Visit to a two-person robot-fighting team. They enter the lightweight class and want a robot and a complete spare each year, so two a year.

They want a two-wheeled combat robot with a long arm that strikes overhead and a wedge in front. The wedge's edge must stay on the floor while the arm swings. The blow should land at least 200 mm ahead of that edge, with the head arriving at 9 m/s or more.

- Class limit is 27.2 kg, ready to fight.
- Top speed 20 km/h; push 200 N on the arena floor; three minutes of hard driving on one charge.
- Their chargers are for 24 V packs, and their transmitter works on 75 MHz.
- The arm must stand 2,000 N at its head when a blow stops dead.
- It gets thrown half a metre up and lands on its wheels.
- Ramming a wall puts 60 g on whatever it carries.
- An opponent may ride up the wedge with 270 N.
- With the arm down and the point covered it goes into a crate 1,250 x 700 x 400 mm inside.

Event rules: one switch must cut all drive power and be reachable whether the arm lies forward or back. The robot must stop when the radio signal is lost. Any sharp point is covered outside the arena.

Between matches they have ten minutes to change packs, on a bench, with hand tools. Arena floors are dry, with steel chips and broken parts lying about.

They can spend about 18,000 euros on the two robots, built and tested.

The maker is a jobbing machine shop. It will not buy moulds or press tools for two machines, and has one machinist to run the mill and the lathe.

The designer's answer:

**What a match does to 27 kg**

A drop from 0.5 m brings 27 x 9.81 x 0.5 = 132 J, or 66 J a wheel. If a foam-filled tyre gives 30 mm, the peak is 2 x 66 / 0.03 = 4.4 kN on each wheel. A blow that stops dead puts 2,000 N on the head. In a 60 g ram the 24.5 kg behind the wedge push on it with 14 kN. Mass is the tightest limit, so each choice is weighed first.

**Where the blow comes from**

The plain answer is a third motor for the arm. With gearhead and battery, one like the drive motors adds about 5 kg, plus a controller to pay for. The mass limit has no room for it.

The wheels can do the work instead. Frame and arm are one body, hung on the axle line. When the driver reverses hard, the drives' reaction throws that body over. At a friction of 0.9 each tyre slips at 27 x 9.81 x 0.9 / 2 x 0.135 = 16 N m, so the reaction is 32 N m. Lifting the 18.6 kg body, with its mass centre about 60 mm from the axle, takes 11 N m. Over 176 degrees the 32 N m do 98 J of work. With an estimated inertia of 0.75 kg m² that gives 16 rad/s, or 10.6 m/s at the head, 661 mm out.

The frame must then turn between the wheels without touching the floor. Its lower corners, cover included, pass 14 mm inside the 270 mm tyres' circle.

**A wedge that ignores the swing**

A wedge fixed to the frame would leave the floor at each blow. This one hangs on the axle line by two cheeks, which turn on the outside of the axle's bearing housings. Hung on the axle itself, its bushes would run at wheel speed; on the housings they turn only as far as the frame swings. The cheeks ride 2 mm up, so only the lip touches. It lies 417 mm ahead of the axle, and the spike lands at 677 mm.

**Fourteen to one in 47.5 mm**

Each motor with its gearhead is 227 mm long. Two end to end need 454 mm, and the tyres stand 398 mm apart. So they lie side by side across the frame, turned end for end, each 47.5 mm from the axle.

That is too close for chain. At 8 mm pitch, 10 and 28 teeth have pitch diameters of 25.9 and 71.5 mm, so the sprockets would need 48.7 mm even to touch. A spur pair of module 1.25 with 20 and 56 teeth fits. It is hobbed, case-hardened and ground in 16MnCr5. With the 5:1 gearhead the ratio is 14:1: 436 rpm at the wheel, or 22 km/h with the motor running free.

The wheel needs 16 N m at slip; the motor's stall gives 75. At stall the teeth carry 75 / 0.035 = 2.1 kN, so the pinion's shaft gets a second bearing, a bronze bush in the side plate.

**Wheels that overhang**

The axle bearings stand 75 mm apart and the wheel's middle 52 mm outside them. At 4.4 kN the outboard bearing takes 4.4 x 127.3 / 75.3 = 7.4 kN and the inboard one 3.0 kN. A double-row 3004 bears 9.6 kN at rest and a 6003 bears 3.25. The 20 mm axle sees 4,400 x 52 = 229 N m, or 290 MPa, and 410 landing on one wheel, so it is 42CrMo4, which yields near 750 when hardened and tempered. The outboard bearing sits in a housing that reaches into the wheel's dish; in the side plate itself the overhang would be 88 mm.

**An arm that stops dead**

At the upper arm bolt, 2,000 N x 468 mm = 936 N m. A 25.4 mm square tube with 2.4 mm walls then sees about 650 MPa. Aluminium 7075 of that section would yield at 500, so the tube is 42CrMo4, hardened to 40 HRC after welding, where it yields near 1,100. Two 10 mm shoulder screws, 50 mm apart, take up to 2,000 x 518 / 50 = 21 kN in double shear, or 132 MPa of the 600 or so that 12.9 steel bears.

The blow then twists the top plate with 548 N m on each side, about 176 MPa in shear at its pockets. 6061 yields near 160 in shear and 7075 near 290, so this plate is 7075.

**Plates, bar and sheet for two robots**

The thick frame plates are milled from 12.7 mm aluminium, with pockets to save mass. Guards, hatch, tray, bottom and wedge plate are laser-cut sheet; only the pinion guards are bent. Round parts are turned from bar. Each rim is two halves spun over one former, which avoids turning wheels from thick billet and clamps the tyre's beads without a tyre press.

The main bought parts are the 24 V motors with gearheads, kart tyres, bearings, packs, fan-cooled controllers and the 75 MHz radio.

**Current and the stop switch**

At slip a motor needs 16 / (14 x 0.89) = 1.28 N m, or 34 A at 0.0375 N m/A; with its idle current, about 37 A. Three minutes of that use 1.85 Ah. Each drive has its own 2.4 Ah nickel-cadmium pack and 50 A fuse.

One two-pole switch cuts both drives. It sits in the end of the top plate, 146 mm to the side of the arm's middle, where the face stands upright and open with the arm either way. Receiver and controllers go to neutral when the signal fails. All wires stay inside the swinging frame, so no cable crosses a joint.

**Building it, and ten minutes in the pits**

Each drive is built on its bearing plate. Rails and battery tray join the two; then come the top plate with the arm, the side plates, the bottom plate with its controllers, and the wiring. Guards, packs, front cover, wedge and wheels follow. Dowels across each gear bay put the bearing seats back in line after a motor change. Packs and fuses come out through a rear hatch with four screws. The front pack's plug is pulled out forwards, so the front cover comes off too, with four more.

**Against the brief**

The model that follows still has the old axle bearings, frame corners and tyre tread. New bearings and corners must be drawn in before any part is released for making, and the softer tyre chosen before them, since its give sets the bearings' load and the corners' room.

- Mass: 27.1 kg estimated against 27.2, with the point uncovered. To be weighed; there is almost nothing in hand.
- 24 V and 75 MHz: met by 20 cells x 1.2 V and a 75 MHz receiver. The team must still say whether its chargers take nickel-cadmium and its transmitter sends PCM.
- Speed: 22 km/h with the motor free; loaded speed to be tested.
- Push: missed, about 167 N. Driving forwards presses the arm's ball on the floor with some 50 N, which the wheels lose; an opponent's weight on the wedge gives some of it back. The wheels carry about 200 N and pull 180 N at 0.9 friction; the other 65 N, on ball and lip, drag by 13 N at a guessed 0.2. A push of 200 N needs 214 N from wheels that then carry some 193 N, so a softer tread must bring the friction to at least 1.11, measured on an arena floor; it will wear faster and take more from the packs.
- Three minutes: 1.85 of 2.4 Ah by calculation. With the softer tread a tyre slips at 16 x 1.11 / 0.9 = 19.7 N m, which takes about 45 A, or 2.3 Ah, but only while the arm is in the air; a steady push of 200 N takes 214 / 2 x 0.135 = 14.4 N m, about 34 A, or 1.7 Ah. To be tested with that tread on, since a pack gives less than its rating at such currents. A jammed wheel opens its fuse.
- Head speed: 10.6 m/s estimated for a blow struck out of forward travel; to be tested. From standstill, wheels and frame would part at 25 + 16 = 41 rad/s of the motors' free 46, where only about half of the 16 N m is left, so that blow has to be worked out.
- Blow ahead of the wedge: met, 260 mm.
- 2,000 N at the head: holds by calculation in tube, arm bolts and top plate; the welds and the screws under the brackets and top plate are to be tested.
- Half-metre drop: axle and 3004 hold in a level landing; the 6003, with only 7% to spare on a supposed 30 mm of tyre, isn't shown to. With the arm some 30 degrees off upright the frame's lower corners have just 14 mm and strike the floor first: missed, so they must be cut back or made to take the blow. On one wheel alone the load is about 6.2 kN, which puts 10.5 kN on the 3004: missed. Larger bearings must carry that outboard and 6.2 x 52 / 75.3 = 4.3 kN inboard; their seats, and the housing and wedge bush round the outboard one, have to be worked out again, and their mass saved elsewhere. The load supposes that a tyre gives 2 x 132 / 6,200 = 0.043 m, of the 53 mm between floor and rim, so this must be measured before the bearings are chosen.
- 60 g ram: the tray holds by calculation. The packs put about 1.6 kN on it, 140 of 7075's 500 MPa, and it bends 5 to 6 mm of the 26 before the motors. The mountings of motors, controllers and radio, and the wedge's lip under 14 kN, are to be tested.
- 270 N on the wedge: met, about 72 MPa across its plate, and 316 if 50 mm at the upper edge carried it alone; its 7075 yields at 500.
- Wedge on the floor: free to stay down; to be tested in hard reversals.
- Crate: met, 1,096 x 618 x 337 mm.
- Switch, signal loss and covered point: provided; failsafe to be tested with the wheels clear of the floor.
- Pack change: to be timed.
- Price: not costed. Having no arm motor, spun rims, laser-cut sheet and bought gearmotors serve it, and no part needs a mould or press tool. Parts, building and tests must be summed against the 18,000 euros, and the one machinist's hours counted, before anything is ordered.

One more weak spot is the room round the motors. Left bare, the frame's front would stand open for about 50 mm above the motor and 15 mm below it, with narrower gaps beside the rear motor, and steel chips could short the motors' terminals, which lie behind the lower gaps. So a front cover of 3 mm polycarbonate spans the two rails, and the rear cover and the hatch reach in round the rear motor. All three stand about 1 mm off the motors, so fine chips can still get in. The covers also keep air out, and the cooling of motors and controllers has to be tested with them on.

design.py (build123d, millimetres) builds the pieces and their assembly, and ends with product, the parts list, where each made piece names the folder of its shop programs. Its other words: bodies: what moves as one, the first standing still; joins: how the copies of a body hold; joints: a tree, each at 0 in the pose drawn; couples: gears, screws, belts and cables; rolls: how it runs on the floor; cables: drawn only; order: each copy with the way it comes from, and how far; show: about six seconds of the product at work; along: threaded on before the wire is fixed; yearly: how many are made in a year; spec: the ratings, loads, sizes and flows of such a product; drives: what moves each axis; tools: tool points with their payload. Part 1 of 3:

FILE: design.py
"""Lightweight combat robot: a two-wheeled overhead striker with a free wedge.

Frame and arm swing about the axle by the reaction of the two wheel drives. The wedge hangs on the same line.
"""
from math import acos, cos, pi, radians, sin, sqrt, tan

from build123d import *


# ---- Pose and stock ----
ARM_ANGLE = 62
WEDGE_SLOPE = 23
PLATE = 12.7  # half inch aluminium
LEAD_IN = 0.5
PITCH = {4: 0.7, 5: 0.8, 6: 1, 8: 1.25, 10: 1.5, 14: 2}
CLEAR = {4: 4.5, 5: 5.5, 6: 6.6, 8: 8.4, 10: 10.5}
SINK_D, SMALL_SINK_D = 11.2, 9  # heads of ISO 10642 M5 and M4 screws
COUNTERBORE = {5: (9.5, 5.5), 6: (11, 6.5)}  # across, deep

# ---- Frame: x along the arm, y across it, z out along the axle from the middle ----
FRAME_TOP, FRAME_BOTTOM, FRAME_HALF = 119, -102, 60
FRAME_CHAMFER = 5
BOTTOM_T = 3.04
CEILING, FLOOR = FRAME_TOP - PLATE, FRAME_BOTTOM + BOTTOM_T
INNER_Z, SIDE_Z = 119, 160  # inner faces of the bearing plates and the side plates
GAP_Z, OUTER_Z = INNER_Z + PLATE, SIDE_Z + PLATE
INNER_MID, SIDE_MID, BAY_MID = INNER_Z + PLATE / 2, SIDE_Z + PLATE / 2, (GAP_Z + SIDE_Z) / 2  # the gear bay lies between the two
FRAME_THREAD = 15  # depth of the M5 threads in the plates' edges
TOP_END_X, TOP_END_YS = 112, (-45, -15, 15, 45)
TOP_SCREW_YS = (-36, 0, 36)
BOTTOM_SCREW_YS = (-36, 0, 36)
# Two dowels across each gear bay keep its bearing seats in line; one more in each bearing plate locates the top plate
BAY_DOWEL, BAY_DOWELS = (8, 50), ((52, 52), (-52, -52))  # ISO 2338: across, long
TOP_DOWEL, TOP_DOWEL_Y, TOP_DOWEL_IN, TOP_DOWEL_HOLE = (6, 20), 18, 12, 14
DOWEL_FIT = 0.02  # reamed this much under size in the bearing plate, and over size in the plate that slides on
POCKET_DEPTH, POCKET_R, TOP_POCKET_DEPTH = 10.5, 7, 3.5
SIDE_POCKETS = ((42, 102, -45, 45), (-79, -42, -45, 45))  # x from, to, y from, to
INNER_POCKETS = ((22, 86, -45, 45), (-79, -38, -45, 45))
TOP_POCKETS = ((30, 113, -50, 50), (-113, -30, -50, 50))
RAIL_W, UPPER_RAIL_W, RAIL_THREAD = 25.4, 31.75, 16
RAIL_XS, RAIL_Y = (CEILING - RAIL_W / 2, FLOOR + RAIL_W / 2), FRAME_HALF - PLATE / 2  # the end screws
RAIL_RIB, RAIL_SLOT_L, RAIL_SLOT_DEPTH = 5, 190, 9  # the rails are hollowed from behind
RAIL_FACE_SCREWS = ((-8, 105), (-8, -105))  # for the front cover, on the upper rail; the front rail has them mirrored
GUARD_T, GUARD_NOTCH, GUARD_THREAD = 1.9, 32, 10
GUARD_INNER_XS, GUARD_OUTER_XS, HOOD_OUTER_XS = (-93, -70, 77, 101), (-93, -70, -33, 26, 77, 101), (-93, -70, 26, 77)
EAR_TOP, EAR_HALF, EAR_CORNER = 71, 14, 4  # on the pinion's side both plates rise to a flat crown, with flanks at 45 degrees
HOOD_H, HOOD_HALF, HOOD_BEND = EAR_TOP + 0.3 - FRAME_HALF, EAR_HALF + 1.5, 6  # the pinion's guard is bent over these ears
COVER_T, COVER_WINDOW, COVER_R = 3, 42, 6
HATCH_T, HATCH_FROM, HATCH_HALF = 3.04, 32, GAP_Z + 1
FILL_HALF, WINDOW_GAP, WINDOW_R = INNER_Z - 0.3, 0.6, 1.5  # covers and hatch reach in between the bearing plates, round the motors
REAR_FACE = FRAME_HALF + GUARD_T  # cover and hatch lie on the guards

# ---- Wheel drive: motor, 5:1 planetary gearhead and a 2.8:1 spur stage ----
MODULE, PINION_TEETH, GEAR_TEETH, SHIFT, BACKLASH = 1.25, 20, 56, 0.4, 0.08
GEARHEAD_RATIO = 5
SPUR_RATIO = GEAR_TEETH / PINION_TEETH
CENTRES = MODULE * (PINION_TEETH + GEAR_TEETH) / 2
MOTOR_ANGLE = 111  # round the axle from the arm
MOTOR_X, MOTOR_Y = CENTRES * cos(radians(MOTOR_ANGLE)), CENTRES * sin(radians(MOTOR_ANGLE))
PINION_TURN = MOTOR_ANGLE * (1 + SPUR_RATIO) + 180 + 180 / PINION_TEETH
MOTOR_D, CAN_L, BELL_L = 84, 165, 18
ADAPTER_D, ADAPTER_L, GEARHEAD_D, GEARHEAD_L = 66, 13, 52, 31
BELL_Z = -GEARHEAD_L - ADAPTER_L  # from the gearhead's face
CAN_Z = BELL_Z - BELL_L
PILOT_D, GEARHEAD_PCD, EAR_R, EAR_BLEND = 30, 42, 30, 8
TAIL_HOLE_D = PILOT_D + 0.5  # catches the motor's tail in a knock
ROTOR_SHAFT_D, OUTPUT_D = 10, 12
CAN_WALL, ARMATURE_D, STACK_L, STACK_Z = 2.5, 60, 60, CAN_Z - 40
POST_X, POST_T, POSTS = -48.5, 5, ((3, CAN_Z + 4), (-9.5, BELL_Z - 4))  # the motor's screw terminals face outward: y of the face, z
GEAR_W, GEAR_HOLE_D, GEAR_HOLE_PCD, GEAR_HOLES = 20, 14, 44.5, 7
AXLE_D, COLLAR_D, COLLAR_W, STEP_D, STEP_W = 20, 28, 4, 22.5, 0.8  # the collar's step meets only the inboard bearing's inner ring
AXLE_SEAT_D, JOURNAL_D = AXLE_D - 0.02, 17.01  # ground: g6 under the clamped stack, m5 in the inboard bearing
GEAR_Z = GAP_Z + COLLAR_W
PINION_W, PINION_Z, PINION_PRESS = GEAR_W + 1, GEAR_Z - 0.5, 0.02
SHAFT_BUSH, SHAFT_BUSH_IN, SHAFT_BUSH_LIP_D = (OUTPUT_D, 15, 12), 10, 13  # ISO 2795, in the side plate, for the gearhead shaft's end
# Landing from 0.5 m puts 4.4 kN on a wheel: 7.4 kN on the double-row 3004, which bears 9.6 at rest, and 3.0 kN on the 6003, which bears 3.25
INNER_BEARING, OUTER_BEARING = (17, 22.8, 35, 10), (20, 27, 42, 16)  # 6003, 3004: bore, inner ring, outside, width
INNER_BEARING_Z, OUTER_BEARING_Z = GAP_Z - INNER_BEARING[3], 194
# The outboard bearing locates the axle, between a shoulder and a circlip in an N7 seat; the inboard one floats in a G7 seat
INNER_SEAT_D, INNER_SEAT_DEPTH, OUTER_SEAT_D = INNER_BEARING[2] + 0.02, INNER_BEARING[3] + 0.6, OUTER_BEARING[2] - 0.02
CIRCLIP_GROOVE_D, CIRCLIP_GROOVE_W, CIRCLIP_T, CIRCLIP_BORE = 44.5, 1.85, 1.75, 37  # DIN 472, 42 mm
INNER_LIP_D, HOUSING_LIP_D, HOUSING_LIP = 29, 36, 2
HOUSING_D, HOUSING_FLANGE_D, HOUSING_FLANGE_T, HOUSING_PCD = 50, 76, 5, 62
HOUSING_SEAT_D, HOUSING_JOURNAL_D = HOUSING_D - 0.03, HOUSING_D - 0.25
HOUSING_SHOULDER = OUTER_BEARING_Z + OUTER_BEARING[3] - SIDE_Z
HOUSING_RELIEF_D = OUTER_BEARING[2] + 0.5  # the bearing slides freely up to its seat
SPACER_D, SPACER_BORE, HUB_SPACER_L = 26, 20.1, 4
GEAR_SPACER_L = OUTER_BEARING_Z - GEAR_Z - GEAR_W
AXLE_KEY, PINION_KEY = (6, 3.5, 2.8), (4, 2.5, 1.8)  # DIN 6885: width, depth in the shaft, depth in the hub
GEAR_KEY_L, HUB_KEY_L, PINION_KEY_L = 18, 32, 18

# ---- Wheel ----
TYRE_R, TYRE_HALF, WHEEL_Z = 135, 55, 254
TREAD_PITCHES, TREAD_DEPTH, GROOVE_W, GROOVE_ZS, TREAD_SLANT = 28, 4.5, 3, (0, 20), 18  # block tread with straight grooves
RIM_T, RIM_SEAT_R, RIM_FLANGE_R, RIM_HALF, RIM_BEND = 2.66, 76.2, 82, 52, 5.5  # 6 inch kart bead seat
RIM_DISH = ((55, RIM_T), (64, 32), (RIM_SEAT_R - RIM_T, 37), (RIM_SEAT_R - RIM_T, RIM_HALF), (RIM_FLANGE_R, RIM_HALF))
BEAD_GRIP = 0.5  # the beads are stretched onto their seats
WHEEL_PCD, RIM_HOLE_D = 70, 44.5  # six bolts: three into the hub, three that join the halves
HUB_Z = OUTER_BEARING_Z + OUTER_BEARING[3] + HUB_SPACER_L
HUB_FACE = WHEEL_Z - RIM_T - HUB_Z
HUB_BODY_D, HUB_FLANGE_T, HUB_LOBE_R, HUB_CORE_R, HUB_BLEND = 34, 11, 8.5, 26, 8
HUB_PILOT_D, HUB_PILOT_L, HUB_RECESS_D = 44, 12, 34
HUB_SEAT = 36  # the axle washer's face
AXLE_THREAD, AXLE_THREAD_Z, AXLE_END_Z = 14, HUB_Z + HUB_SEAT - 2, 272
AXLE_RELIEF_D, AXLE_RELIEF_W = 11, 4
AXLE_BORE_D, AXLE_BORE_L = 8, 76  # drilled for lightness from the inner end, short of the greatest bending
GEAR_KEY_Z, HUB_KEY_Z = GEAR_Z + GEAR_W / 2, HUB_Z + HUB_KEY_L / 2 + 0.5

# ---- Wedge: x up the slope through the axle, y square to its plate ----
CHEEK_R, CHEEK_T, CHEEK_LIFT = 36, 9.53, 2  # the cheeks ride above the floor; only the lip touches
CHEEK_HOLE_D, CHEEK_HOLE_X = 44, -59  # for lightness, between tyre and frame
BUSH_D, BUSH_PRESS, BUSH_FLANGE_D, BUSH_FLANGE_T = 54, 0.1, 61, 2
WEDGE_PLAY = 0.6  # each side, for the welded cross tubes
CHEEK_Z = OUTER_Z + WEDGE_PLAY + BUSH_FLANGE_T
CHEEK_OUT, WEDGE_HALF = CHEEK_Z + CHEEK_T, 188
WEDGE_PLATE_T, WEDGE_PLATE_TOP, LIP_LAND = 3.04, -217, 0.4
WEDGE_SCREW_X, WEDGE_SCREW_PITCH, WEDGE_THREAD = -360, 99, 12
CHEEK_THREAD_XS = [WEDGE_SCREW_X + k * WEDGE_SCREW_PITCH for k in range(3)]  # the third lies bare behind the plate
WEDGE_HEAD_D, WEDGE_SINK_D = 9.3, 10.4  # ISO 14581 M5: the heads lie flush with the ramp's face
ROD_XS, ROD_D, ROD_WALL = (-170, -270), 31.75, 1.6
PLUG_FLANGE, PLUG_L = 8, 20
ROD_PLUG_D = ROD_D - 2 * ROD_WALL - 0.2
ROD_WASHER = (10.5, 30, 2.5)  # ISO 7093


def floor_x(y, lift=0):
    """Where the wedge's line at height y comes down to lift above the floor."""
    return (lift - TYRE_R - y * cos(radians(WEDGE_SLOPE))) / sin(radians(WEDGE_SLOPE))


LIP_X = floor_x(CHEEK_R + WEDGE_PLATE_T - LIP_LAND)

# ---- Arm and head ----
ARM_W, ARM_WALL, ARM_R, ARM_END, REACH, CAP_T = 25.4, 2.4, 3, 674, 661, 1.9
ARM_BOLT_XS = (24, 74)  # above the frame
ARM_BOLT_D, ARM_BOLT_L, ARM_BOLT_THREAD = 10, 50, 13  # ISO 7379 shoulder screws, f9 in H7 holes of brackets and tube
TIE_BOLTS, TIE_SPACER = ((8, 31), (8, -31)), (5.3, 10, ARM_W)  # through the brackets' feet
BRACKET_HALF, BRACKET_FOOT, BRACKET_H, BRACKET_R = 54, 14, 84, 3
BRACKET_SCREW_YS, BRACKET_THREAD = (-42, -20, 20, 42), 16
BRACKET_MID = ARM_W / 2 + PLATE / 2
CORE_W, CORE_L, CORE_CHAMFER = 20.4, 90, 1  # keeps the bolts from crushing the tube
SLEEVE_D, SLEEVE_FRONT, SLEEVE_HOLE_D = 19.05, 24, 19.45
BALL_D, BALL_AT, BALL_FLAT_D = 33, -99, 9
BALL_SEAT = sqrt(BALL_D**2 - SLEEVE_D**2) / 2
SLEEVE_REAR = BALL_AT + BALL_SEAT
STUD_D, STUD_L, STUD_RELIEF, BALL_THREAD = 10, 14, (7.7, 3), 16
SPIKE_D, SPIKE_TIP, SPIKE_POINT, SPIKE_FLAT_D = 12.7, 200, 24, 1
SPIKE_ROOT, SPIKE_SHANK_D, PIN_D, PIN_L, PIN_AT = -36, 12.64, 4, 18, -26  # the blow goes through the root, not the pin
BLOCK_W, BLOCK_FROM, BLOCK_L, BLOCK_CHAMFER = 44, 140, 80, 4
BLOCK_BORE, BLOCK_OFFSET = 17.5, 10  # the hole lies off the block's middle, away from the axle
THIMBLE_D, THIMBLE_L, THIMBLE_BORE, THIMBLE_PILOT, THIMBLE_END = 17.462, 66, 13, 8, 4
THIMBLE_SEAT = SPIKE_TIP - BLOCK_FROM - SPIKE_POINT * (THIMBLE_PILOT - SPIKE_FLAT_D) / (SPIKE_D - SPIKE_FLAT_D)  # where the cone bears
GRIP_RING, GRIP_GROOVE, GRIP_ZS = (12.5, 1.5), (15.2, 2), (5, 11)  # O-rings: bore, cord; groove: across, wide
VENT_D = 2  # through the ends of thimble and block, for the air that the spike drives out; kept free of glue

# ---- Electrics: x along the axle, y across the frame, z along the arm ----
PACK_W, PACK_L, PACK_SOCKET_X = 45, 229, 107.5
POWER_NOSE, SERVO_NOSE, PLUG_GRIP = (10, 21), (8, 3), 0.06  # the plugs are this much larger than their sockets
POWER_PLUG, POLE_Y, POLE_DROP = (13, 24, 17), 5, 13
FUSE_BODY, FUSE_BLADE, FUSE_PITCH, FUSE_PROUD = (8.9, 29.2, 21.6), (0.8, 8, 12.7), 16.3, 1  # ISO 8820 maxi blade fuse
TRAY_T, TRAY_UNDER, TRAY_CUT_X, TRAY_HALF = 4.76, 51, 92, INNER_Z - 0.3
TRAY_Z = TRAY_UNDER + TRAY_T
TAB_Y, TAB_W, TAB_L, TAB_SLOT = 18, 40, 5, (44, 5.2)  # the tray's tabs stand in slots of the bearing plates
BUFFER_H, BUFFER_T, STOP_T = 24, 17, 4
PAD_T, STRAP_X, STRAP_W, STRAP_T = 3, 72, 20, 1.5
PACK_Z = TRAY_Z + PAD_T
# Both switches hang under the top plate's ends, one in each gear bay: that face stands upright and open whichever way the arm lies
SWITCH_NOSE_D, SWITCH_HOLE_D, SWITCH_SUNK, SWITCH_SCREW_Y, SWITCH_FLANGE = 17.5, 18, 3, 30, (72, 8)
SWITCH_SCREWS = [(s * BAY_MID, t * SWITCH_SCREW_Y) for s in (-1, 1) for t in (1, -1)]
MASTER_W, MASTER_H, MASTER_POLE_X, MASTER_POLE_DROP = 26, 32, 6, 22
RADIO_SWITCH, RADIO_SWITCH_Y = (12, 30, 16), 7
GROMMET_X, GROMMET_Y, GROMMET_HOLE_D, GROMMET_BORE, GROMMET_D, GROMMET_LIP = 34, 34, 16, 12.7, 20.6, 1.8
CLIP_X, CLIP_DROP = 30, 8.25
LUG_D, LUG_T, LUG_L, LUG_AXIS, LUG_BARREL = 9, 1, 17, 3.5, (6.5, 10)
TERMINAL_THREAD, LUG_LEAN = 6.5, 30
CONTROLLER_X, CONTROLLER_L, CONTROLLER_W, MOUNT_H = 72, 68, 56, 8
CONTROLLER_HOLES = [(x, y) for x in (-29, 29) for y in (-23, 23)]
MOUNTS = [(s * CONTROLLER_X + x, y) for s in (1, -1) for x, y in CONTROLLER_HOLES]
CONTROLLER_Z, TERMINAL_X, TERMINAL_Y, TERMINAL_TOP, SIGNAL_Z = FLOOR + MOUNT_H, 28, 12, 23, 9
RADIO_PAD, RADIO_AT, RECEIVER_Y, RADIO_PACK_Y = (50, 86), 72, 25, -20  # in the right side plate's upper pocket
RECEIVER_H, RADIO_PACK_H, RECEIVER_SOCKET_XS = 15, 11, (-15, -5, 5, 15)
AERIAL_X, AERIAL_Y, AERIAL_STUD, AERIAL_COIL, WHIP_L = 80, -45, 11, (8, 14), 115  # the whip stands on the top plate, behind the arm
AERIAL_GROOVE = (105, 138, 5.2)  # from, to, wide: its lead passes over the bearing plate

UP = (Align.CENTER, Align.CENTER, Align.MIN)
DOWN = (Align.CENTER, Align.CENTER, Align.MAX)


# ---- Features ----
def facing(point, normal):
    return Location(Plane(point, z_dir=normal))


def circle_of(pcd, count, start=0, centre=(0, 0)):
    turns = [radians(start + 360 * k / count) for k in range(count)]
    return [(centre[0] + pcd / 2 * cos(a), centre[1] + pcd / 2 * sin(a)) for a in turns]


def at_height(points, z):
    return [(x, y, z) for x, y in points]


def bore(d, depth, mouth=0):
    """A hole down from each place, with a 90 degree mouth of that diameter."""
    Cylinder(d / 2, depth, align=DOWN, mode=Mode.SUBTRACT)
    if mouth:
        Cone(d / 2, mouth / 2, (mouth - d) / 2, align=DOWN, mode=Mode.SUBTRACT)


def drill_depth(d, thread):
    return thread + 3 * PITCH[d]


def tapped(d, thread):
    """A blind thread, with its tap drill three pitches deeper."""
    bore(d, thread)
    bore(d - PITCH[d], drill_depth(d, thread))


def counterbored(d, through):
    bore(CLEAR[d], through)
    bore(*COUNTERBORE[d])


def half_section(points):
    """The section of a round piece, from (radius, z) corners."""
    with BuildSketch(Plane.XZ) as section:
        Polygon(*points, align=None)
    return section.sketch


def pockets(boxes, z):
    with BuildSketch(Plane.XY.offset(z)) as plan:
        for x0, x1, y0, y1 in boxes:
            with Locations(((x0 + x1) / 2, (y0 + y1) / 2)):
                RectangleRounded(x1 - x0, y1 - y0, POCKET_R)
    return plan.sketch


def edge_threads(pinion_xs, tail_xs, ends):
    """M4 threads for the guards in both long edges of a frame plate, and M5 threads in its ends."""
    with Locations(*[facing((x, s * FRAME_HALF, PLATE / 2), (0, s, 0)) for s, xs in ((1, pinion_xs), (-1, tail_xs)) for x in xs]):
        tapped(4, GUARD_THREAD)
    with Locations(*[facing((x, y, PLATE / 2), (x, 0, 0)) for x, ys in ends for y in ys]):
        tapped(5, FRAME_THREAD)


def hub_keyway(d, key, length):
    Box(d / 2 + key[2], key[0], length, align=(Align.MIN, Align.CENTER, Align.MIN), mode=Mode.SUBTRACT)


def key_seat(d, key, length, z):
    with BuildSketch(Plane.YZ.offset(d / 2 - key[1])) as seat:
        with Locations((0, z)):
            SlotOverall(length, key[0], rotation=90)
    return seat.sketch


def tip_radius(teeth, shift):
    return MODULE * (teeth / 2 + 1 + shift)


def spur_outline(teeth, shift):
    """20 degree involute teeth, the first on the x axis."""
    pressure = radians(20)
    pitch_r = MODULE * teeth / 2
    base, tip = pitch_r * cos(pressure), tip_radius(teeth, shift)
    root = tip - 2.25 * MODULE
    start = max(base, root)
    half = (MODULE * (pi / 2 + 2 * shift * tan(pressure)) - BACKLASH) / (2 * pitch_r) + tan(pressure) - pressure
    flank = [(r, half - tan(acos(base / r)) + acos(base / r)) for r in (start, (2 * start + tip) / 3, tip)]
    with BuildSketch() as outline:
        with BuildLine():
            for k in range(teeth):
                mid, step = 2 * pi * k / teeth, 2 * pi / teeth
                at = lambda r, a: (r * cos(mid + a), r * sin(mid + a))
                for side in (-1, 1):
                    ThreePointArc(*[at(r, side * a) for r, a in flank])
                    if base > root:
                        Line(at(root, side * flank[0][1]), at(base, side * flank[0][1]))
                ThreePointArc(at(tip, -flank[2][1]), at(tip, 0), at(tip, flank[2][1]))
                ThreePointArc(at(root, flank[0][1]), at(root, step / 2), at(root, step - flank[0][1]))
        make_face()
    return outline.sketch


def ring_corners(bore_d, d, length, edge=LEAD_IN):
    r0, r1 = bore_d / 2, d / 2
    return [(r0 + edge, 0), (r1 - edge, 0), (r1, edge), (r1, length - edge), (r1 - edge, length), (r0 + edge, length), (r0, length - edge), (r0, edge)]


# ---- Frame ----
HOUSING_SCREWS = circle_of(HOUSING_PCD, 4, 45)
GEARHEAD_SCREWS = circle_of(GEARHEAD_PCD, 4, MOTOR_ANGLE + 45, (MOTOR_X, MOTOR_Y))
RAIL_SCREWS = [(x, s * RAIL_Y) for x in RAIL_XS for s in (1, -1)]
TAB_SLOT_AT = (TRAY_UNDER + TRAY_T / 2, -TAB_Y)
GROMMET_HOLES = [(GROMMET_X, s * GROMMET_Y) for s in (1, -1)]
TOP_END_SCREWS = [(TOP_END_X, y) for y in TOP_END_YS]
TOP_SCREWS = [(s * INNER_MID, y) for s in (1, -1) for y in TOP_SCREW_YS]
TOP_DOWELS = [(-s * INNER_MID, s * TOP_DOWEL_Y) for s in (1, -1)]
SWITCH_HOLES = [(s * BAY_MID, 0) for s in (-1, 1)]
BOTTOM_SCREWS = [(s * x, y) for x in (INNER_MID, SIDE_MID) for s in (1, -1) for y in BOTTOM_SCREW_YS]
BRACKET_SCREWS = [(s * BRACKET_MID, y) for s in (1, -1) for y in BRACKET_SCREW_YS]
INNER_SCREWS = [(x, s * INNER_MID) for s in (1, -1) for x in GUARD_INNER_XS]
OUTER_SCREWS = [(x, SIDE_MID) for x in GUARD_OUTER_XS] + [(x, -SIDE_MID) for x in HOOD_OUTER_XS]
HATCH_SCREWS = [(x, z) for x, z in INNER_SCREWS if x > HATCH_FROM]
COVER_SCREWS = [place for place in INNER_SCREWS if place not in HATCH_SCREWS]
FRONT_COVER_SCREWS = [(RAIL_XS[0] + x, y) for x, y in RAIL_FACE_SCREWS] + [(RAIL_XS[1] - x, y) for x, y in RAIL_FACE_SCREWS]
GUARD_END = FRAME_TOP - FRAME_CHAMFER
EAR_FOOT = EAR_HALF + EAR_TOP - FRAME_HALF


def frame_plate_outline(top, tail_ear):
    with BuildSketch() as outline:
        with Locations((FLOOR, 0)):
            Rectangle(top - FLOOR, 2 * FRAME_HALF, align=(Align.MIN, Align.CENTER))
        with Locations((MOTOR_X, 0)):
            Polygon((-EAR_FOOT, FRAME_HALF), (EAR_FOOT, FRAME_HALF), (EAR_HALF, EAR_TOP), (-EAR_HALF, EAR_TOP), align=None)
        if tail_ear:
            with Locations((MOTOR_X, -MOTOR_Y)):
                Circle(EAR_R)
        else:
            chamfer(outline.vertices().group_by(Axis.X)[-1], FRAME_CHAMFER)
        fillet(outline.vertices().group_by(Axis.Y)[-1], EAR_CORNER)
        fillet([v for v in outline.vertices() if abs(abs(v.Y) - FRAME_HALF) < 0.01 and abs(v.X - MOTOR_X) < EAR_R], EAR_BLEND)
    return outline.sketch


def side_plate_outline():
    return frame_plate_outline(FRAME_TOP, tail_ear=False)


def make_side_plate():
    with BuildPart() as plate:
        extrude(side_plate_outline(), PLATE)
        extrude(pockets(SIDE_POCKETS, 0), POCKET_DEPTH, mode=Mode.SUBTRACT)
        with Locations(facing((0, 0, 0), (0, 0, -1))):
            bore(HOUSING_FLANGE_D + 0.5, HOUSING_FLANGE_T)
        with Locations(facing((0, 0, HOUSING_FLANGE_T), (0, 0, -1))):
            bore(HOUSING_D, PLATE, HOUSING_D + 2 * LEAD_IN)
        with Locations(facing((MOTOR_X, MOTOR_Y, 0), (0, 0, -1))):
            bore(SHAFT_BUSH_LIP_D, PLATE)
            bore(SHAFT_BUSH[1], SHAFT_BUSH_IN, SHAFT_BUSH[1] + LEAD_IN)
        with Locations(*[facing((x, y, 0), (0, 0, -1)) for x, y in BAY_DOWELS]):
            bore(BAY_DOWEL[0] + DOWEL_FIT, PLATE, BAY_DOWEL[0] + 2 * LEAD_IN)
        with Locations(*at_height(HOUSING_SCREWS, PLATE)):
            bore(5, PLATE)
        with Locations(*at_height(TOP_END_SCREWS, PLATE)):
            bore(CLEAR[5], PLATE, SINK_D)
        edge_threads(HOOD_OUTER_XS, GUARD_OUTER_XS, [(FLOOR, BOTTOM_SCREW_YS)])
    return plate.part


def bearing_plate_outline():
    return frame_plate_outline(CEILING, tail_ear=True)


def make_bearing_plate():
    """One ear takes this side's gearhead, the other the tail of the other side's motor."""
    with BuildPart() as plate:
        extrude(bearing_plate_outline(), PLATE)
        extrude(pockets(INNER_POCKETS, PLATE), -POCKET_DEPTH, mode=Mode.SUBTRACT)
        with Locations((0, 0, PLATE)):
            bore(INNER_LIP_D, PLATE)
            bore(INNER_SEAT_D, INNER_SEAT_DEPTH, INNER_SEAT_D + 2 * LEAD_IN)
        for y, d in ((MOTOR_Y, PILOT_D), (-MOTOR_Y, TAIL_HOLE_D)):
            with Locations(facing((MOTOR_X, y, 0), (0, 0, -1))):
                bore(d, PLATE, d + 2 * LEAD_IN)
        with Locations(*at_height(GEARHEAD_SCREWS, PLATE)):
            counterbored(5, PLATE)
        with BuildSketch():
            with Locations(TAB_SLOT_AT):
                SlotOverall(*TAB_SLOT, rotation=90)
            with Locations(*GROMMET_HOLES):
                Circle(GROMMET_HOLE_D / 2)
        extrude(amount=PLATE, mode=Mode.SUBTRACT)
        with Locations(*at_height(RAIL_SCREWS, PLATE)):
            bore(CLEAR[6], PLATE)
        with Locations(*at_height(BAY_DOWELS, PLATE)):
            bore(BAY_DOWEL[0] - DOWEL_FIT, PLATE, BAY_DOWEL[0] + 2 * LEAD_IN)
        with Locations(facing((CEILING, TOP_DOWEL_Y, PLATE / 2), (1, 0, 0))):
            bore(TOP_DOWEL[0] - DOWEL_FIT, TOP_DOWEL_HOLE, TOP_DOWEL[0] + 2 * LEAD_IN)
        edge_threads(GUARD_INNER_XS, GUARD_INNER_XS, [(FLOOR, BOTTOM_SCREW_YS), (CEILING, TOP_SCREW_YS)])
    return plate.part


def make_top_plate():
    start, end, wide = AERIAL_GROOVE
    with BuildPart() as plate:
        Box(2 * SIDE_Z, 2 * FRAME_HALF, PLATE, align=UP)
        chamfer(plate.edges().filter_by(Axis.X).group_by(Axis.Z)[-1], FRAME_CHAMFER)
        with BuildSketch():
            add(pockets(TOP_POCKETS, 0))
            with Locations(((start + end) / 2, AERIAL_Y)):
                SlotOverall(end - start, wide)
        extrude(amount=TOP_POCKET_DEPTH, mode=Mode.SUBTRACT)
        with Locations(*[facing((x, y, 0), (0, 0, -1)) for x, y in BRACKET_SCREWS]):
            counterbored(6, PLATE)
        with Locations(*[facing((x, y, 0), (0, 0, -1)) for x, y in TOP_DOWELS]):
            bore(TOP_DOWEL[0] + DOWEL_FIT, PLATE, TOP_DOWEL[0] + 2 * LEAD_IN)
        with Locations(*[facing((x, y, 0), (0, 0, -1)) for x, y in SWITCH_HOLES]):
            bore(SWITCH_HOLE_D, PLATE, SWITCH_HOLE_D + 2 * LEAD_IN)
        with Locations(*at_height(TOP_SCREWS, PLATE)):
            bore(CLEAR[5], PLATE, SINK_D)
        with Locations(*at_height(SWITCH_SCREWS, PLATE)):
            bore(CLEAR[4], PLATE, SMALL_SINK_D)
        with Locations((AERIAL_X, AERIAL_Y, PLATE)):
            bore(4, PLATE)
        with Locations(*[facing((s * SIDE_Z, y, TOP_END_X - CEILING), (s, 0, 0)) for s in (1, -1) for y in TOP_END_YS]):
            tapped(5, FRAME_THREAD)
    return plate.part


def bottom_plate_outline():
    with BuildSketch() as outline:
        RectangleRounded(2 * OUTER_Z, 2 * FRAME_HALF, 1.5)
        with Locations(*BOTTOM_SCREWS):
            Circle(CLEAR[5] / 2, mode=Mode.SUBTRACT)
    return outline.sketch


def make_bottom_plate():
    with BuildPart() as plate:
        extrude(bottom_plate_outline(), BOTTOM_T)
        with Locations(*at_height(MOUNTS, BOTTOM_T)):
            bore(4, BOTTOM_T)
    return plate.part


def rail_bar(width):
    """A flat bar between the bearing plates, about the line of its end screws."""
    with Locations(((RAIL_W - width) / 2, 0)):
        Box(width, 2 * INNER_Z, PLATE)
    with BuildSketch(Plane.XY.offset(-PLATE / 2), mode=Mode.PRIVATE) as hollow:
        with Locations(((RAIL_W - width) / 2, 0)):
            SlotOverall(RAIL_SLOT_L, width - 2 * RAIL_RIB, rotation=90)
    extrude(hollow.sketch, RAIL_SLOT_DEPTH, mode=Mode.SUBTRACT)
    with Locations(*[facing((0, s * INNER_Z, 0), (0, s, 0)) for s in (1, -1)]):
        tapped(6, RAIL_THREAD)


def make_front_rail():
    with BuildPart() as rail:
        rail_bar(RAIL_W)
        with Locations(*at_height([(-x, y) for x, y in RAIL_FACE_SCREWS], PLATE / 2)):
            bore(4, PLATE)
    return rail.part


def make_upper_rail():
    """It catches the front pack in a strike."""
    with BuildPart() as rail:
        rail_bar(UPPER_RAIL_W)
        with Locations(*at_height(RAIL_FACE_SCREWS, PLATE / 2)):
            bore(4, PLATE)
    return rail.part


def gear_guard_outline():
    with BuildSketch() as outline:
        with Locations((FRAME_BOTTOM, INNER_Z)):
            Rectangle(GUARD_END - FRAME_BOTTOM, OUTER_Z - INNER_Z, align=Align.MIN)
        with Locations((MOTOR_X, INNER_Z)):
            RectangleRounded(2 * GUARD_NOTCH, 2 * (PLATE + 0.5), 1, mode=Mode.SUBTRACT)
        fillet(outline.vertices().group_by(Axis.X)[0] + outline.vertices().group_by(Axis.X)[-1], 1.5)
        with Locations(*[(x, z) for x, z in INNER_SCREWS + OUTER_SCREWS if z > 0]):
            Circle(CLEAR[4] / 2, mode=Mode.SUBTRACT)
    return outline.sketch


def make_gear_guard():
    """Closes a gear bay on the side away from its pinion."""
    with BuildPart() as guard:
        extrude(gear_guard_outline(), GUARD_T)
    return guard.part


HOOD_SCREWS = [(x, z) for x, z in INNER_SCREWS + OUTER_SCREWS if z < 0]
HOOD_CORNERS = [(MOTOR_X - HOOD_HALF - HOOD_H, 0), (MOTOR_X - HOOD_HALF, HOOD_H), (MOTOR_X + HOOD_HALF, HOOD_H), (MOTOR_X + HOOD_HALF + HOOD_H, 0)]


def make_pinion_guard():
    # Its hood stands 12.7 off the pinion's tips, and an ear of each plate backs it
    with BuildPart() as guard:
        with BuildSketch(Plane.XZ.offset(INNER_Z)):
            with BuildLine() as underside:
                Polyline((FRAME_BOTTOM, 0), *HOOD_CORNERS, (GUARD_END, 0))
                fillet(underside.vertices().group_by(Axis.Y)[0].sort_by(Axis.X)[1:3], HOOD_BEND + GUARD_T)
                fillet(underside.vertices().group_by(Axis.Y)[-1], HOOD_BEND)
                offset(amount=GUARD_T, side=Side.LEFT)
            make_face()
        extrude(amount=OUTER_Z - INNER_Z)
        fillet(guard.edges().filter_by(Axis.Z).group_by(Axis.X)[0] + guard.edges().filter_by(Axis.Z).group_by(Axis.X)[-1], 1.5)
        with Locations(*at_height(HOOD_SCREWS, GUARD_T)):
            bore(CLEAR[4], GUARD_T)
    return guard.part


def motor_window(height, side):
    """A motor's outline at a cover's inner face, with a gap all round; its gearhead lies towards that side."""
    steps = ((MOTOR_D / 2 + 0.5, CAN_Z - CAN_L, BELL_Z), (ADAPTER_D / 2, BELL_Z, -GEARHEAD_L), (GEARHEAD_D / 2, -GEARHEAD_L, PLATE))
    with BuildSketch() as window:
        for r, start, end in steps:
            with Locations((MOTOR_X, side * (INNER_Z + (start + end) / 2))):
                Rectangle(2 * (sqrt(r**2 - (height - MOTOR_Y)**2) + WINDOW_GAP), end - start + 2 * WINDOW_GAP)
        fillet(window.vertices(), WINDOW_R)
    return window.sketch


def front_cover_outline():
    low, high = FRONT_COVER_SCREWS[-1][0] - 6, FRONT_COVER_SCREWS[0][0] + 6
    with BuildSketch() as outline:
        with Locations(((low + high) / 2, 0)):
            RectangleRounded(high - low, 2 * FILL_HALF, 2)
        add(motor_window(FRAME_HALF, -1), mode=Mode.SUBTRACT)
        with Locations(*FRONT_COVER_SCREWS):
            Circle(CLEAR[4] / 2, mode=Mode.SUBTRACT)
    return outline.sketch


def make_front_cover():
    # Keeps chips off the front motor's terminals; it comes off to reach the front pack's plug
    with BuildPart() as cover:
        extrude(front_cover_outline(), COVER_T)
    return cover.part


def rear_cover_outline():
    with BuildSketch() as outline:
        with Locations((FRAME_BOTTOM, 0)):
            RectangleRounded(MOTOR_X - COVER_WINDOW - FRAME_BOTTOM, 2 * HATCH_HALF, COVER_R, align=(Align.MIN, Align.CENTER))
        with Locations((MOTOR_X, 0)):
            Rectangle(COVER_WINDOW + COVER_R, 2 * FILL_HALF, align=(Align.MAX, Align.CENTER))
        add(motor_window(REAR_FACE, 1), mode=Mode.SUBTRACT)
        fillet([v for v in outline.vertices() if abs(abs(v.Y) - FILL_HALF) < 0.01], WINDOW_R)
    return outline.sketch


def make_rear_cover():
    # Clear cover over the controllers; it and the hatch close round the rear motor, and only the motor's back stands out in the air
    with BuildPart() as cover:
        extrude(rear_cover_outline(), COVER_T)
        with Locations(*at_height(COVER_SCREWS, COVER_T)):
            bore(CLEAR[4], COVER_T)
    return cover.part


def battery_hatch_outline():
    with BuildSketch() as outline:
        with Locations((HATCH_FROM, 0)):
            RectangleRounded(GUARD_END - HATCH_FROM, 2 * HATCH_HALF, COVER_R, align=(Align.MIN, Align.CENTER))
        with Locations((MOTOR_X + 0.5, 0)):
            Rectangle(HATCH_FROM + COVER_R - MOTOR_X, 2 * FILL_HALF, align=(Align.MIN, Align.CENTER))
        add(motor_window(REAR_FACE, 1), mode=Mode.SUBTRACT)
        fillet([v for v in outline.vertices() if abs(abs(v.Y) - FILL_HALF) < 0.01], WINDOW_R)
        with Locations(*HATCH_SCREWS):
            Circle(CLEAR[4] / 2, mode=Mode.SUBTRACT)
    return outline.sketch


def make_battery_hatch():
    # Its four screws and the front cover's four free the packs; its buffer catches them when the ball lands, as the upper rail does in a strike
    with BuildPart() as hatch:
        extrude(battery_hatch_outline(), HATCH_T)
    return hatch.part


def battery_buffer_outline():
    with BuildSketch() as outline:
        RectangleRounded(BUFFER_H, 2 * TRAY_CUT_X, 3)
    return outline.sketch


def make_battery_buffer():
    with BuildPart() as buffer:
        extrude(battery_buffer_outline(), BUFFER_T)
    return buffer.part


def pack_stop_outline():
    with BuildSketch() as outline:
        RectangleRounded(PACK_W - 1, 2 * (PACK_W - 1), 3)
    return outline.sketch


def make_pack_stop():
    # Stuck on a bearing plate, it takes the packs' ends in a side hit, after 0.5 of float; their plugs stay 8 clear of the tray
    with BuildPart() as stop:
        extrude(pack_stop_outline(), STOP_T)
    return stop.part


# ---- Wheel drive ----
def make_bearing_housing():
    # Carries the outer axle bearing out into the rim's dish; the wedge turns on its outside
    end, seat_from = HOUSING_SHOULDER + HOUSING_LIP, OUTER_BEARING_Z - SIDE_Z
    groove, groove_from = CIRCLIP_GROOVE_D / 2, seat_from - CIRCLIP_GROOVE_W
    seat, relief, journal, flange = OUTER_SEAT_D / 2, HOUSING_RELIEF_D / 2, HOUSING_JOURNAL_D / 2, HOUSING_FLANGE_D / 2
    with BuildPart() as housing:
        revolve(half_section([
            (relief + LEAD_IN, 0), (flange - LEAD_IN, 0), (flange, LEAD_IN), (flange, HOUSING_FLANGE_T), (HOUSING_SEAT_D / 2, HOUSING_FLANGE_T),
            (HOUSING_SEAT_D / 2, PLATE - 0.5), (journal, PLATE), (journal, end - 1), (journal - 1, end), (HOUSING_LIP_D / 2, end),
            (HOUSING_LIP_D / 2, HOUSING_SHOULDER), (seat, HOUSING_SHOULDER), (seat, seat_from + 0.5), (relief, seat_from), (groove, seat_from),
            (groove, groove_from), (relief, groove_from), (relief, LEAD_IN)]), Axis.Z)
        with Locations(*[facing((x, y, 0), (0, 0, -1)) for x, y in HOUSING_SCREWS]):
            bore(CLEAR[5], HOUSING_FLANGE_T, SINK_D)
    return housing.part


def make_half_axle():
    """z is measured from the middle of the robot."""
    r, thread, journal, collar, relief = AXLE_SEAT_D / 2, AXLE_THREAD / 2, JOURNAL_D / 2, COLLAR_D / 2, AXLE_RELIEF_D / 2
    with BuildPart() as axle:
        revolve(half_section([
            (0, INNER_BEARING_Z), (journal - LEAD_IN, INNER_BEARING_Z), (journal, INNER_BEARING_Z + LEAD_IN), (journal, GAP_Z), (STEP_D / 2, GAP_Z),
            (STEP_D / 2, GAP_Z + STEP_W), (collar, GAP_Z + STEP_W), (collar, GEAR_Z), (r, GEAR_Z), (r, AXLE_THREAD_Z - 1), (r - 1, AXLE_THREAD_Z),
            (relief, AXLE_THREAD_Z), (relief, AXLE_THREAD_Z + AXLE_RELIEF_W), (thread, AXLE_THREAD_Z + AXLE_RELIEF_W),
            (thread, AXLE_END_Z - 1.5), (thread - 1.5, AXLE_END_Z), (0, AXLE_END_Z)]), Axis.Z)
        with Locations(facing((0, 0, INNER_BEARING_Z), (0, 0, -1))):
            bore(AXLE_BORE_D, AXLE_BORE_L)
        for length, z in ((GEAR_KEY_L, GEAR_KEY_Z), (HUB_KEY_L, HUB_KEY_Z)):
            extrude(key_seat(AXLE_D, AXLE_KEY, length, z), AXLE_D, mode=Mode.SUBTRACT)
    return axle.part


def spur_gear(teeth, shift, width, bore_d, key):
    extrude(spur_outline(teeth, shift), width)
    with Locations((0, 0, width), facing((0, 0, 0), (0, 0, -1))):
        bore(bore_d, width, bore_d + 2 * LEAD_IN)
    hub_keyway(bore_d, key, width)


GEAR_HOLE_PLACES = circle_of(GEAR_HOLE_PCD, GEAR_HOLES, 180 / GEAR_HOLES)


def make_axle_gear():
    with BuildPart() as gear:
        spur_gear(GEAR_TEETH, -SHIFT, GEAR_W, AXLE_D, AXLE_KEY)
        with Locations(*at_height(GEAR_HOLE_PLACES, GEAR_W)):
            bore(GEAR_HOLE_D, GEAR_W)
    return gear.part


def make_pinion():
    with BuildPart() as pinion:
        spur_gear(PINION_TEETH, SHIFT, PINION_W, OUTPUT_D, PINION_KEY)
    return pinion.part


def make_gear_spacer():
    with BuildPart() as spacer:
        revolve(half_section(ring_corners(SPACER_BORE, SPACER_D, GEAR_SPACER_L, 0.3)), Axis.Z)
    return spacer.part


def make_hub_spacer():
    with BuildPart() as spacer:
        revolve(half_section(ring_corners(SPACER_BORE, SPACER_D, HUB_SPACER_L, 0.3)), Axis.Z)
    return spacer.part


HUB_SCREWS, RIM_BOLTS = circle_of(WHEEL_PCD, 3), circle_of(WHEEL_PCD, 3, 60)


def hub_flange_outline():
    with BuildSketch() as outline:
        Circle(HUB_CORE_R)
        with PolarLocations(WHEEL_PCD / 4, 3):
            SlotCenterToCenter(WHEEL_PCD / 2, 2 * HUB_LOBE_R)
        fillet([v for v in outline.vertices() if abs(Vector(v).length - HUB_CORE_R) < 0.01], HUB_BLEND)
    return outline.sketch


def make_hub():
    end, body, pilot, r = HUB_FACE + HUB_PILOT_L, HUB_BODY_D / 2, HUB_PILOT_D / 2, AXLE_D / 2
    with BuildPart() as hub:
        revolve(half_section([
            (0, 0), (body - 1, 0), (body, 1), (body, HUB_FACE), (pilot, HUB_FACE), (pilot, end - 1), (pilot - 1, end), (0, end)]), Axis.Z)
        extrude(Plane.XY.offset(HUB_FACE) * hub_flange_outline(), -HUB_FLANGE_T)
        with Locations((0, 0, end)):
            bore(HUB_RECESS_D, end - HUB_SEAT, HUB_RECESS_D + 2 * LEAD_IN)
        with Locations(facing((0, 0, 0), (0, 0, -1))):
            bore(2 * r, end, 2 * r + 2 * LEAD_IN)
        hub_keyway(AXLE_D, AXLE_KEY, HUB_SEAT)
        with Locations(*at_height(HUB_SCREWS, HUB_FACE)):
            bore(6, HUB_FLANGE_T)
    return hub.part


def rim_dish_line(start):
    """The open side of a rim half, from the radius start to the flange's edge."""
    with BuildLine() as dish:
        FilletPolyline((start, RIM_T), *RIM_DISH, radius=RIM_BEND)
    return dish.line


def make_rim_half():
    """Two spun halves, back to back, clamp the tyre's beads."""
    with BuildPart() as rim:
        with BuildSketch(Plane.XZ):
            with BuildLine():
                add(rim_dish_line(RIM_HOLE_D / 2))
                offset(amount=RIM_T, side=Side.RIGHT)
            make_face()
        revolve(axis=Axis.Z)
        with Locations(*at_height(HUB_SCREWS + RIM_BOLTS, RIM_T)):
            bore(CLEAR[6], RIM_T)
    return rim.part


BEAD_Z, BEAD_TOE = RIM_HALF - RIM_T, 39
TYRE_CAVITY = ((RIM_SEAT_R - BEAD_GRIP, BEAD_TOE), (102, 47), (119, 31), (TYRE_R - 9, 0))


def tyre_cavity():
    with BuildSketch(Plane.XZ) as cavity:
        with BuildLine():
            toe, wall, shoulder, crown = TYRE_CAVITY
            for s in (1, -1):
                ThreePointArc(*[(r, s * z) for r, z in (toe, wall, shoulder)])
            ThreePointArc(shoulder, crown, (shoulder[0], -shoulder[1]))
            Line(toe, (toe[0], -toe[1]))
        make_face()
    return cavity.sketch


def make_tyre():
    crown_edge, shoulder, wall = (TYRE_R - 6, 32), (TYRE_R - 22, 50), (RIM_FLANGE_R + 1, RIM_HALF - 1)
    groove_floor = [(TYRE_R - TREAD_DEPTH, 0), (TYRE_R - TREAD_DEPTH - 2, 20), (TYRE_R - TREAD_DEPTH - 7, 36), (TYRE_R - 18, TYRE_HALF + 2)]
    with BuildPart() as tyre:
        with BuildSketch(Plane.XZ):
            with BuildLine():
                ThreePointArc(crown_edge, (TYRE_R, 0), (crown_edge[0], -crown_edge[1]))
                for s in (1, -1):
                    side = lambda *points: [(r, s * z) for r, z in points]
                    ThreePointArc(*side(crown_edge, (TYRE_R - 13, 43), shoulder))
                    ThreePointArc(*side(shoulder, (97, TYRE_HALF), wall))
                    Polyline(*side(wall, (RIM_FLANGE_R + 0.5, BEAD_Z), (RIM_SEAT_R + 3, BEAD_Z), (RIM_SEAT_R - BEAD_GRIP, BEAD_Z - 3), (RIM_SEAT_R - BEAD_GRIP, 0)))
            make_face()
            for z in GROOVE_ZS:
                with Locations(*{(TYRE_R - 6 * (z / crown_edge[1]) ** 2, s * z) for s in (1, -1)}):
                    Rectangle(2 * TREAD_DEPTH + 1, GROOVE_W, mode=Mode.SUBTRACT)
        revolve(axis=Axis.Z)
        revolve(tyre_cavity(), Axis.Z, mode=Mode.SUBTRACT)
        # slanted cross grooves, half a pitch apart on the two shoulders
        with BuildPart(mode=Mode.PRIVATE) as groove:
            with BuildSketch(Plane.XZ.rotated((TREAD_SLANT, 0, 0))):
                Polygon(*groove_floor, (TYRE_R + 2, TYRE_HALF + 2), (TYRE_R + 2, 0), align=None)
            extrude(amount=GROOVE_W / 2, both=True)
        step = 360 / TREAD_PITCHES
        add([Rot(0, 0, step * (k + side / 2)) * Rot(180 * side, 0, 0) * groove.part for k in range(TREAD_PITCHES) for side in (0, 1)], mode=Mode.SUBTRACT)
    return tyre.part


def make_tyre_foam():
    with BuildPart() as foam:
        revolve(tyre_cavity(), Axis.Z)
    return foam.part


# ---- Gearmotor, a bought unit: z = 0 is the gearhead's face ----
TAIL_Z, TAIL_END = CAN_Z - CAN_L, -2 * INNER_Z - 10
SHAFT_SHOULDER = PINION_Z - INNER_Z
SHAFT_END = SIDE_Z + SHAFT_BUSH_IN - 0.5 - INNER_Z
MOTOR_TERMINALS = [Plane((POST_X, y, z), x_dir=(0, 0, -1), z_dir=(0, 1, 0)).location for y, z in POSTS]


def make_motor_can():
    r, tail, journal = MOTOR_D / 2, PILOT_D / 2 - 0.05, ROTOR_SHAFT_D / 2 + 0.03
    inside, gap = r - CAN_WALL, ARMATURE_D / 2 + 1
    with BuildPart() as can:
        revolve(half_section([
            (0, TAIL_END), (tail - 1, TAIL_END), (tail, TAIL_END + 1), (tail, TAIL_Z), (r, TAIL_Z), (r, CAN_Z), (inside, CAN_Z),
            (inside, TAIL_Z + CAN_WALL), (journal, TAIL_Z + CAN_WALL), (journal, TAIL_END + 8), (0, TAIL_END + 8)]), Axis.Z)
        fillet(can.edges().filter_by(GeomType.CIRCLE).filter_by_position(Axis.Z, TAIL_Z - 0.1, TAIL_Z + 0.1).sort_by(SortBy.RADIUS)[-1], 4)
        for turn in (10, 100, 190, 280):  # four ferrite arc magnets
            revolve(Rot(0, 0, turn) * half_section([(gap, STACK_Z - STACK_L), (inside + 0.1, STACK_Z - STACK_L), (inside + 0.1, STACK_Z), (gap, STACK_Z)]), Axis.Z, 70)
    return can.part


def make_motor_end_bell():
    r, journal = MOTOR_D / 2 + 0.5, ROTOR_SHAFT_D / 2 + 0.03
    with BuildPart() as bell:
        revolve(half_section([(r - 4, CAN_Z), (r, CAN_Z), (r, BELL_Z - 2), (r - 2, BELL_Z), (journal, BELL_Z), (journal, BELL_Z - 6), (r - 4, BELL_Z - 6)]), Axis.Z)
        with Locations(*at_height(circle_of(MOTOR_D - 10, 2), BELL_Z)):  # the heads of the motor's two through bolts
            Cylinder(3.2, 2.5, align=UP)
        with Locations(*[(POST_X + 2, y - POST_T / 2, z) for y, z in POSTS]):
            Box(15, POST_T, 8)
        with Locations(*MOTOR_TERMINALS):
            bore(4, POST_T)
        with Locations(*[(0, s * 27, CAN_Z + 1) for s in (1, -1)]):  # brush boxes
            Box(12, 25, BELL_L - 6, align=UP)
    return bell.part


def make_motor_rotor():
    # Shaft, armature with its end windings, commutator and the gearhead's sun pinion
    r, core, back = ROTOR_SHAFT_D / 2, ARMATURE_D / 2, STACK_Z - STACK_L
    with BuildPart() as rotor:
        revolve(half_section([
            (0, TAIL_END + 9), (r, TAIL_END + 9), (r, TAIL_Z + 3), (7, TAIL_Z + 3), (7, TAIL_Z + 8), (r, TAIL_Z + 8), (r, back - 14), (20, back - 14), (core - 4, back),
            (core, back), (core, STACK_Z), (core - 4, STACK_Z), (20, STACK_Z + 14), (r, STACK_Z + 14), (r, CAN_Z - 8),
            (14, CAN_Z - 8), (14, BELL_Z - 6.5), (r, BELL_Z - 6.5), (r, -GEARHEAD_L + 13), (0, -GEARHEAD_L + 13)]), Axis.Z)
    return rotor.part


def make_gearhead_adapter():
    r = ADAPTER_D / 2
    with BuildPart() as adapter:
        revolve(half_section([(12, BELL_Z), (r, BELL_Z), (r, -GEARHEAD_L - 2), (r - 2, -GEARHEAD_L), (12, -GEARHEAD_L)]), Axis.Z)
    return adapter.part


GEARHEAD_FACE_HOLES = circle_of(GEARHEAD_PCD, 4, MOTOR_ANGLE + 45)


def make_gearhead_case():
    r, pilot = GEARHEAD_D / 2, PILOT_D / 2 - 0.02
    with BuildPart() as case:
        revolve(half_section([(21, -GEARHEAD_L), (r, -GEARHEAD_L), (r, 0), (pilot, 0), (pilot, 7.5), (pilot - 0.5, 8), (7.53, 8), (7.53, -12), (21, -12)]), Axis.Z)
        with Locations(*at_height(GEARHEAD_FACE_HOLES, 0)):
            bore(5, 10.5)
    return case.part


def make_gearhead_output():
    # Planet carrier and long keyed shaft: the pinion is pressed on, and the end runs in the side plate's bush
    seat, journal, seat_end = (OUTPUT_D + PINION_PRESS) / 2, (OUTPUT_D - 0.03) / 2, SHAFT_SHOULDER + PINION_W
    with BuildPart() as output:
        revolve(half_section([
            (0, -GEARHEAD_L + 13.5), (12, -GEARHEAD_L + 13.5), (12, -GEARHEAD_L + 0.5), (20.5, -GEARHEAD_L + 0.5), (20.5, -12.2), (7.5, -12.2),
            (7.5, SHAFT_SHOULDER), (seat, SHAFT_SHOULDER), (seat, seat_end), (journal, seat_end + LEAD_IN), (journal, SHAFT_END - LEAD_IN),
            (journal - LEAD_IN, SHAFT_END), (0, SHAFT_END)]), Axis.Z)
        extrude(key_seat(OUTPUT_D, PINION_KEY, PINION_KEY_L, SHAFT_SHOULDER + PINION_W / 2), OUTPUT_D, mode=Mode.SUBTRACT)
    return output.part


# ---- Wedge ----
def cheek_outline():
    tip = floor_x(CHEEK_R - 1.5, CHEEK_LIFT)
    with BuildSketch() as outline:
        with BuildLine():
            Polyline((0, CHEEK_R), (tip, CHEEK_R), (tip, CHEEK_R - 1.5), (floor_x(-CHEEK_R, CHEEK_LIFT), -CHEEK_R), (0, -CHEEK_R))
            ThreePointArc((0, -CHEEK_R), (CHEEK_R, 0), (0, CHEEK_R))
        make_face()
    return outline.sketch


def make_wedge_cheek():
    with BuildPart() as cheek:
        extrude(cheek_outline(), CHEEK_T, dir=(0, 0, 1))
        with Locations((0, 0, CHEEK_T), facing((0, 0, 0), (0, 0, -1))):
            bore(BUSH_D, CHEEK_T, BUSH_D + 2 * LEAD_IN)
        with Locations((CHEEK_HOLE_X, 0, CHEEK_T)):
            bore(CHEEK_HOLE_D, CHEEK_T)
        with Locations(*[(x, 0, CHEEK_T) for x in ROD_XS]):
            bore(CLEAR[10], CHEEK_T)
        with Locations(*[facing((x, CHEEK_R, CHEEK_T / 2), (0, 1, 0)) for x in CHEEK_THREAD_XS]):
            tapped(5, WEDGE_THREAD)
    return cheek.part


def make_wedge_bush():
    r0, r1, end = HOUSING_D / 2, (BUSH_D + BUSH_PRESS) / 2, BUSH_FLANGE_T + CHEEK_T
    with BuildPart() as bush:
        revolve(half_section([
            (r0 + LEAD_IN, 0), (BUSH_FLANGE_D / 2, 0), (BUSH_FLANGE_D / 2, BUSH_FLANGE_T), (r1, BUSH_FLANGE_T), (r1, end - 1), (r1 - LEAD_IN, end),
            (r0 + LEAD_IN, end), (r0, end - LEAD_IN), (r0, LEAD_IN)]), Axis.Z)
    return bush.part


WEDGE_SCREWS = [(x, s * (CHEEK_Z + CHEEK_T / 2)) for s in (1, -1) for x in CHEEK_THREAD_XS if x < WEDGE_PLATE_TOP]


def wedge_plate_outline():
    with BuildSketch() as outline:
        with Locations((LIP_X, 0)):
            Rectangle(WEDGE_PLATE_TOP - LIP_X, 2 * WEDGE_HALF, align=(Align.MIN, Align.CENTER))
        fillet(outline.vertices(), 2)
    return outline.sketch

def make_wedge_plate():
    with BuildPart() as plate:
        extrude(wedge_plate_outline(), WEDGE_PLATE_T)
        with BuildSketch(Plane.XZ):  # the lip is bevelled underneath, to lie flat on the floor
            Polygon((LIP_X, 0), (floor_x(CHEEK_R), 0), (LIP_X, WEDGE_PLATE_T - LIP_LAND), align=None)
        extrude(amount=WEDGE_HALF, both=True, mode=Mode.SUBTRACT)
        with Locations(*at_height(WEDGE_SCREWS, WEDGE_PLATE_T)):
            bore(CLEAR[5], WEDGE_PLATE_T, WEDGE_SINK_D)
    return plate.part


ROD_TUBE_HALF = CHEEK_Z - PLUG_FLANGE


def make_cross_tube():
    with BuildPart() as tube:
        Cylinder(ROD_D / 2, 2 * ROD_TUBE_HALF)
        Hole(ROD_D / 2 - ROD_WALL)
    return tube.part


def make_tube_plug():
    """Welded into the end of a cross tube; z = 0 bears on the cheek."""
    r, spigot = ROD_D / 2, ROD_PLUG_D / 2
    with BuildPart() as plug:
        revolve(half_section([
            (5, 0), (r - LEAD_IN, 0), (r, LEAD_IN), (r, PLUG_FLANGE), (spigot, PLUG_FLANGE), (spigot, PLUG_L - 1), (spigot - 1, PLUG_L), (5, PLUG_L)]), Axis.Z)
    return plug.part


# ---- Arm ----
def bracket_outline():
    with BuildSketch() as outline:
        Polygon((0, -BRACKET_HALF), (BRACKET_FOOT, -BRACKET_HALF), (BRACKET_H, -ARM_W / 2), (BRACKET_H, ARM_W / 2), (BRACKET_FOOT, BRACKET_HALF), (0, BRACKET_HALF), align=None)
        fillet(outline.vertices().filter_by_position(Axis.X, 1, BRACKET_H), BRACKET_R)
    return outline.sketch


def make_arm_bracket():
    """The pair is bolted tight to the arm's tube first, and then screwed to the top plate; two fitted bolts carry the strike in shear."""
    with BuildPart() as bracket:
        extrude(bracket_outline(), PLATE)
        with Locations(*[(x, 0, PLATE) for x in ARM_BOLT_XS]):
            bore(ARM_BOLT_D, PLATE, ARM_BOLT_D + 2 * LEAD_IN)
        with Locations(*at_height(TIE_BOLTS, PLATE)):
            bore(CLEAR[5], PLATE)
        with Locations(*[facing((0, y, PLATE / 2), (-1, 0, 0)) for y in BRACKET_SCREW_YS]):
            tapped(6, BRACKET_THREAD)
    return bracket.part


def make_arm_tube():
    with BuildPart() as tube:
        with BuildSketch(Plane.YZ):
            RectangleRounded(ARM_W, ARM_W, ARM_R)
            RectangleRounded(ARM_W - 2 * ARM_WALL, ARM_W - 2 * ARM_WALL, ARM_R - ARM_WALL, mode=Mode.SUBTRACT)
        extrude(amount=ARM_END - FRAME_TOP)
        with Locations(*[facing((x, ARM_W / 2, 0), (0, 1, 0)) for x in ARM_BOLT_XS]):
            bore(ARM_BOLT_D, ARM_W)
        with Locations((REACH - FRAME_TOP, 0, ARM_W / 2)):
            bore(SLEEVE_HOLE_D, ARM_W)
    return tube.part


def arm_core_outline():
    with BuildSketch() as outline:
        RectangleRounded(CORE_L, CORE_W, 2, align=(Align.MIN, Align.CENTER))
    return outline.sketch


def make_arm_core():
    with BuildPart() as core:
        extrude(arm_core_outline(), CORE_W)
        chamfer(core.edges().group_by(Axis.Z)[0] + core.edges().group_by(Axis.Z)[-1], CORE_CHAMFER)
        with Locations(*[(x, 0, CORE_W) for x in ARM_BOLT_XS]):
            bore(CLEAR[ARM_BOLT_D], CORE_W)
    return core.part


def arm_cap_outline():
    with BuildSketch() as outline:
        RectangleRounded(ARM_W - ARM_WALL, ARM_W - ARM_WALL, ARM_R - ARM_WALL / 2)
    return outline.sketch


def make_arm_cap():
    with BuildPart() as cap:
        extrude(arm_cap_outline(), CAP_T)
    return cap.part
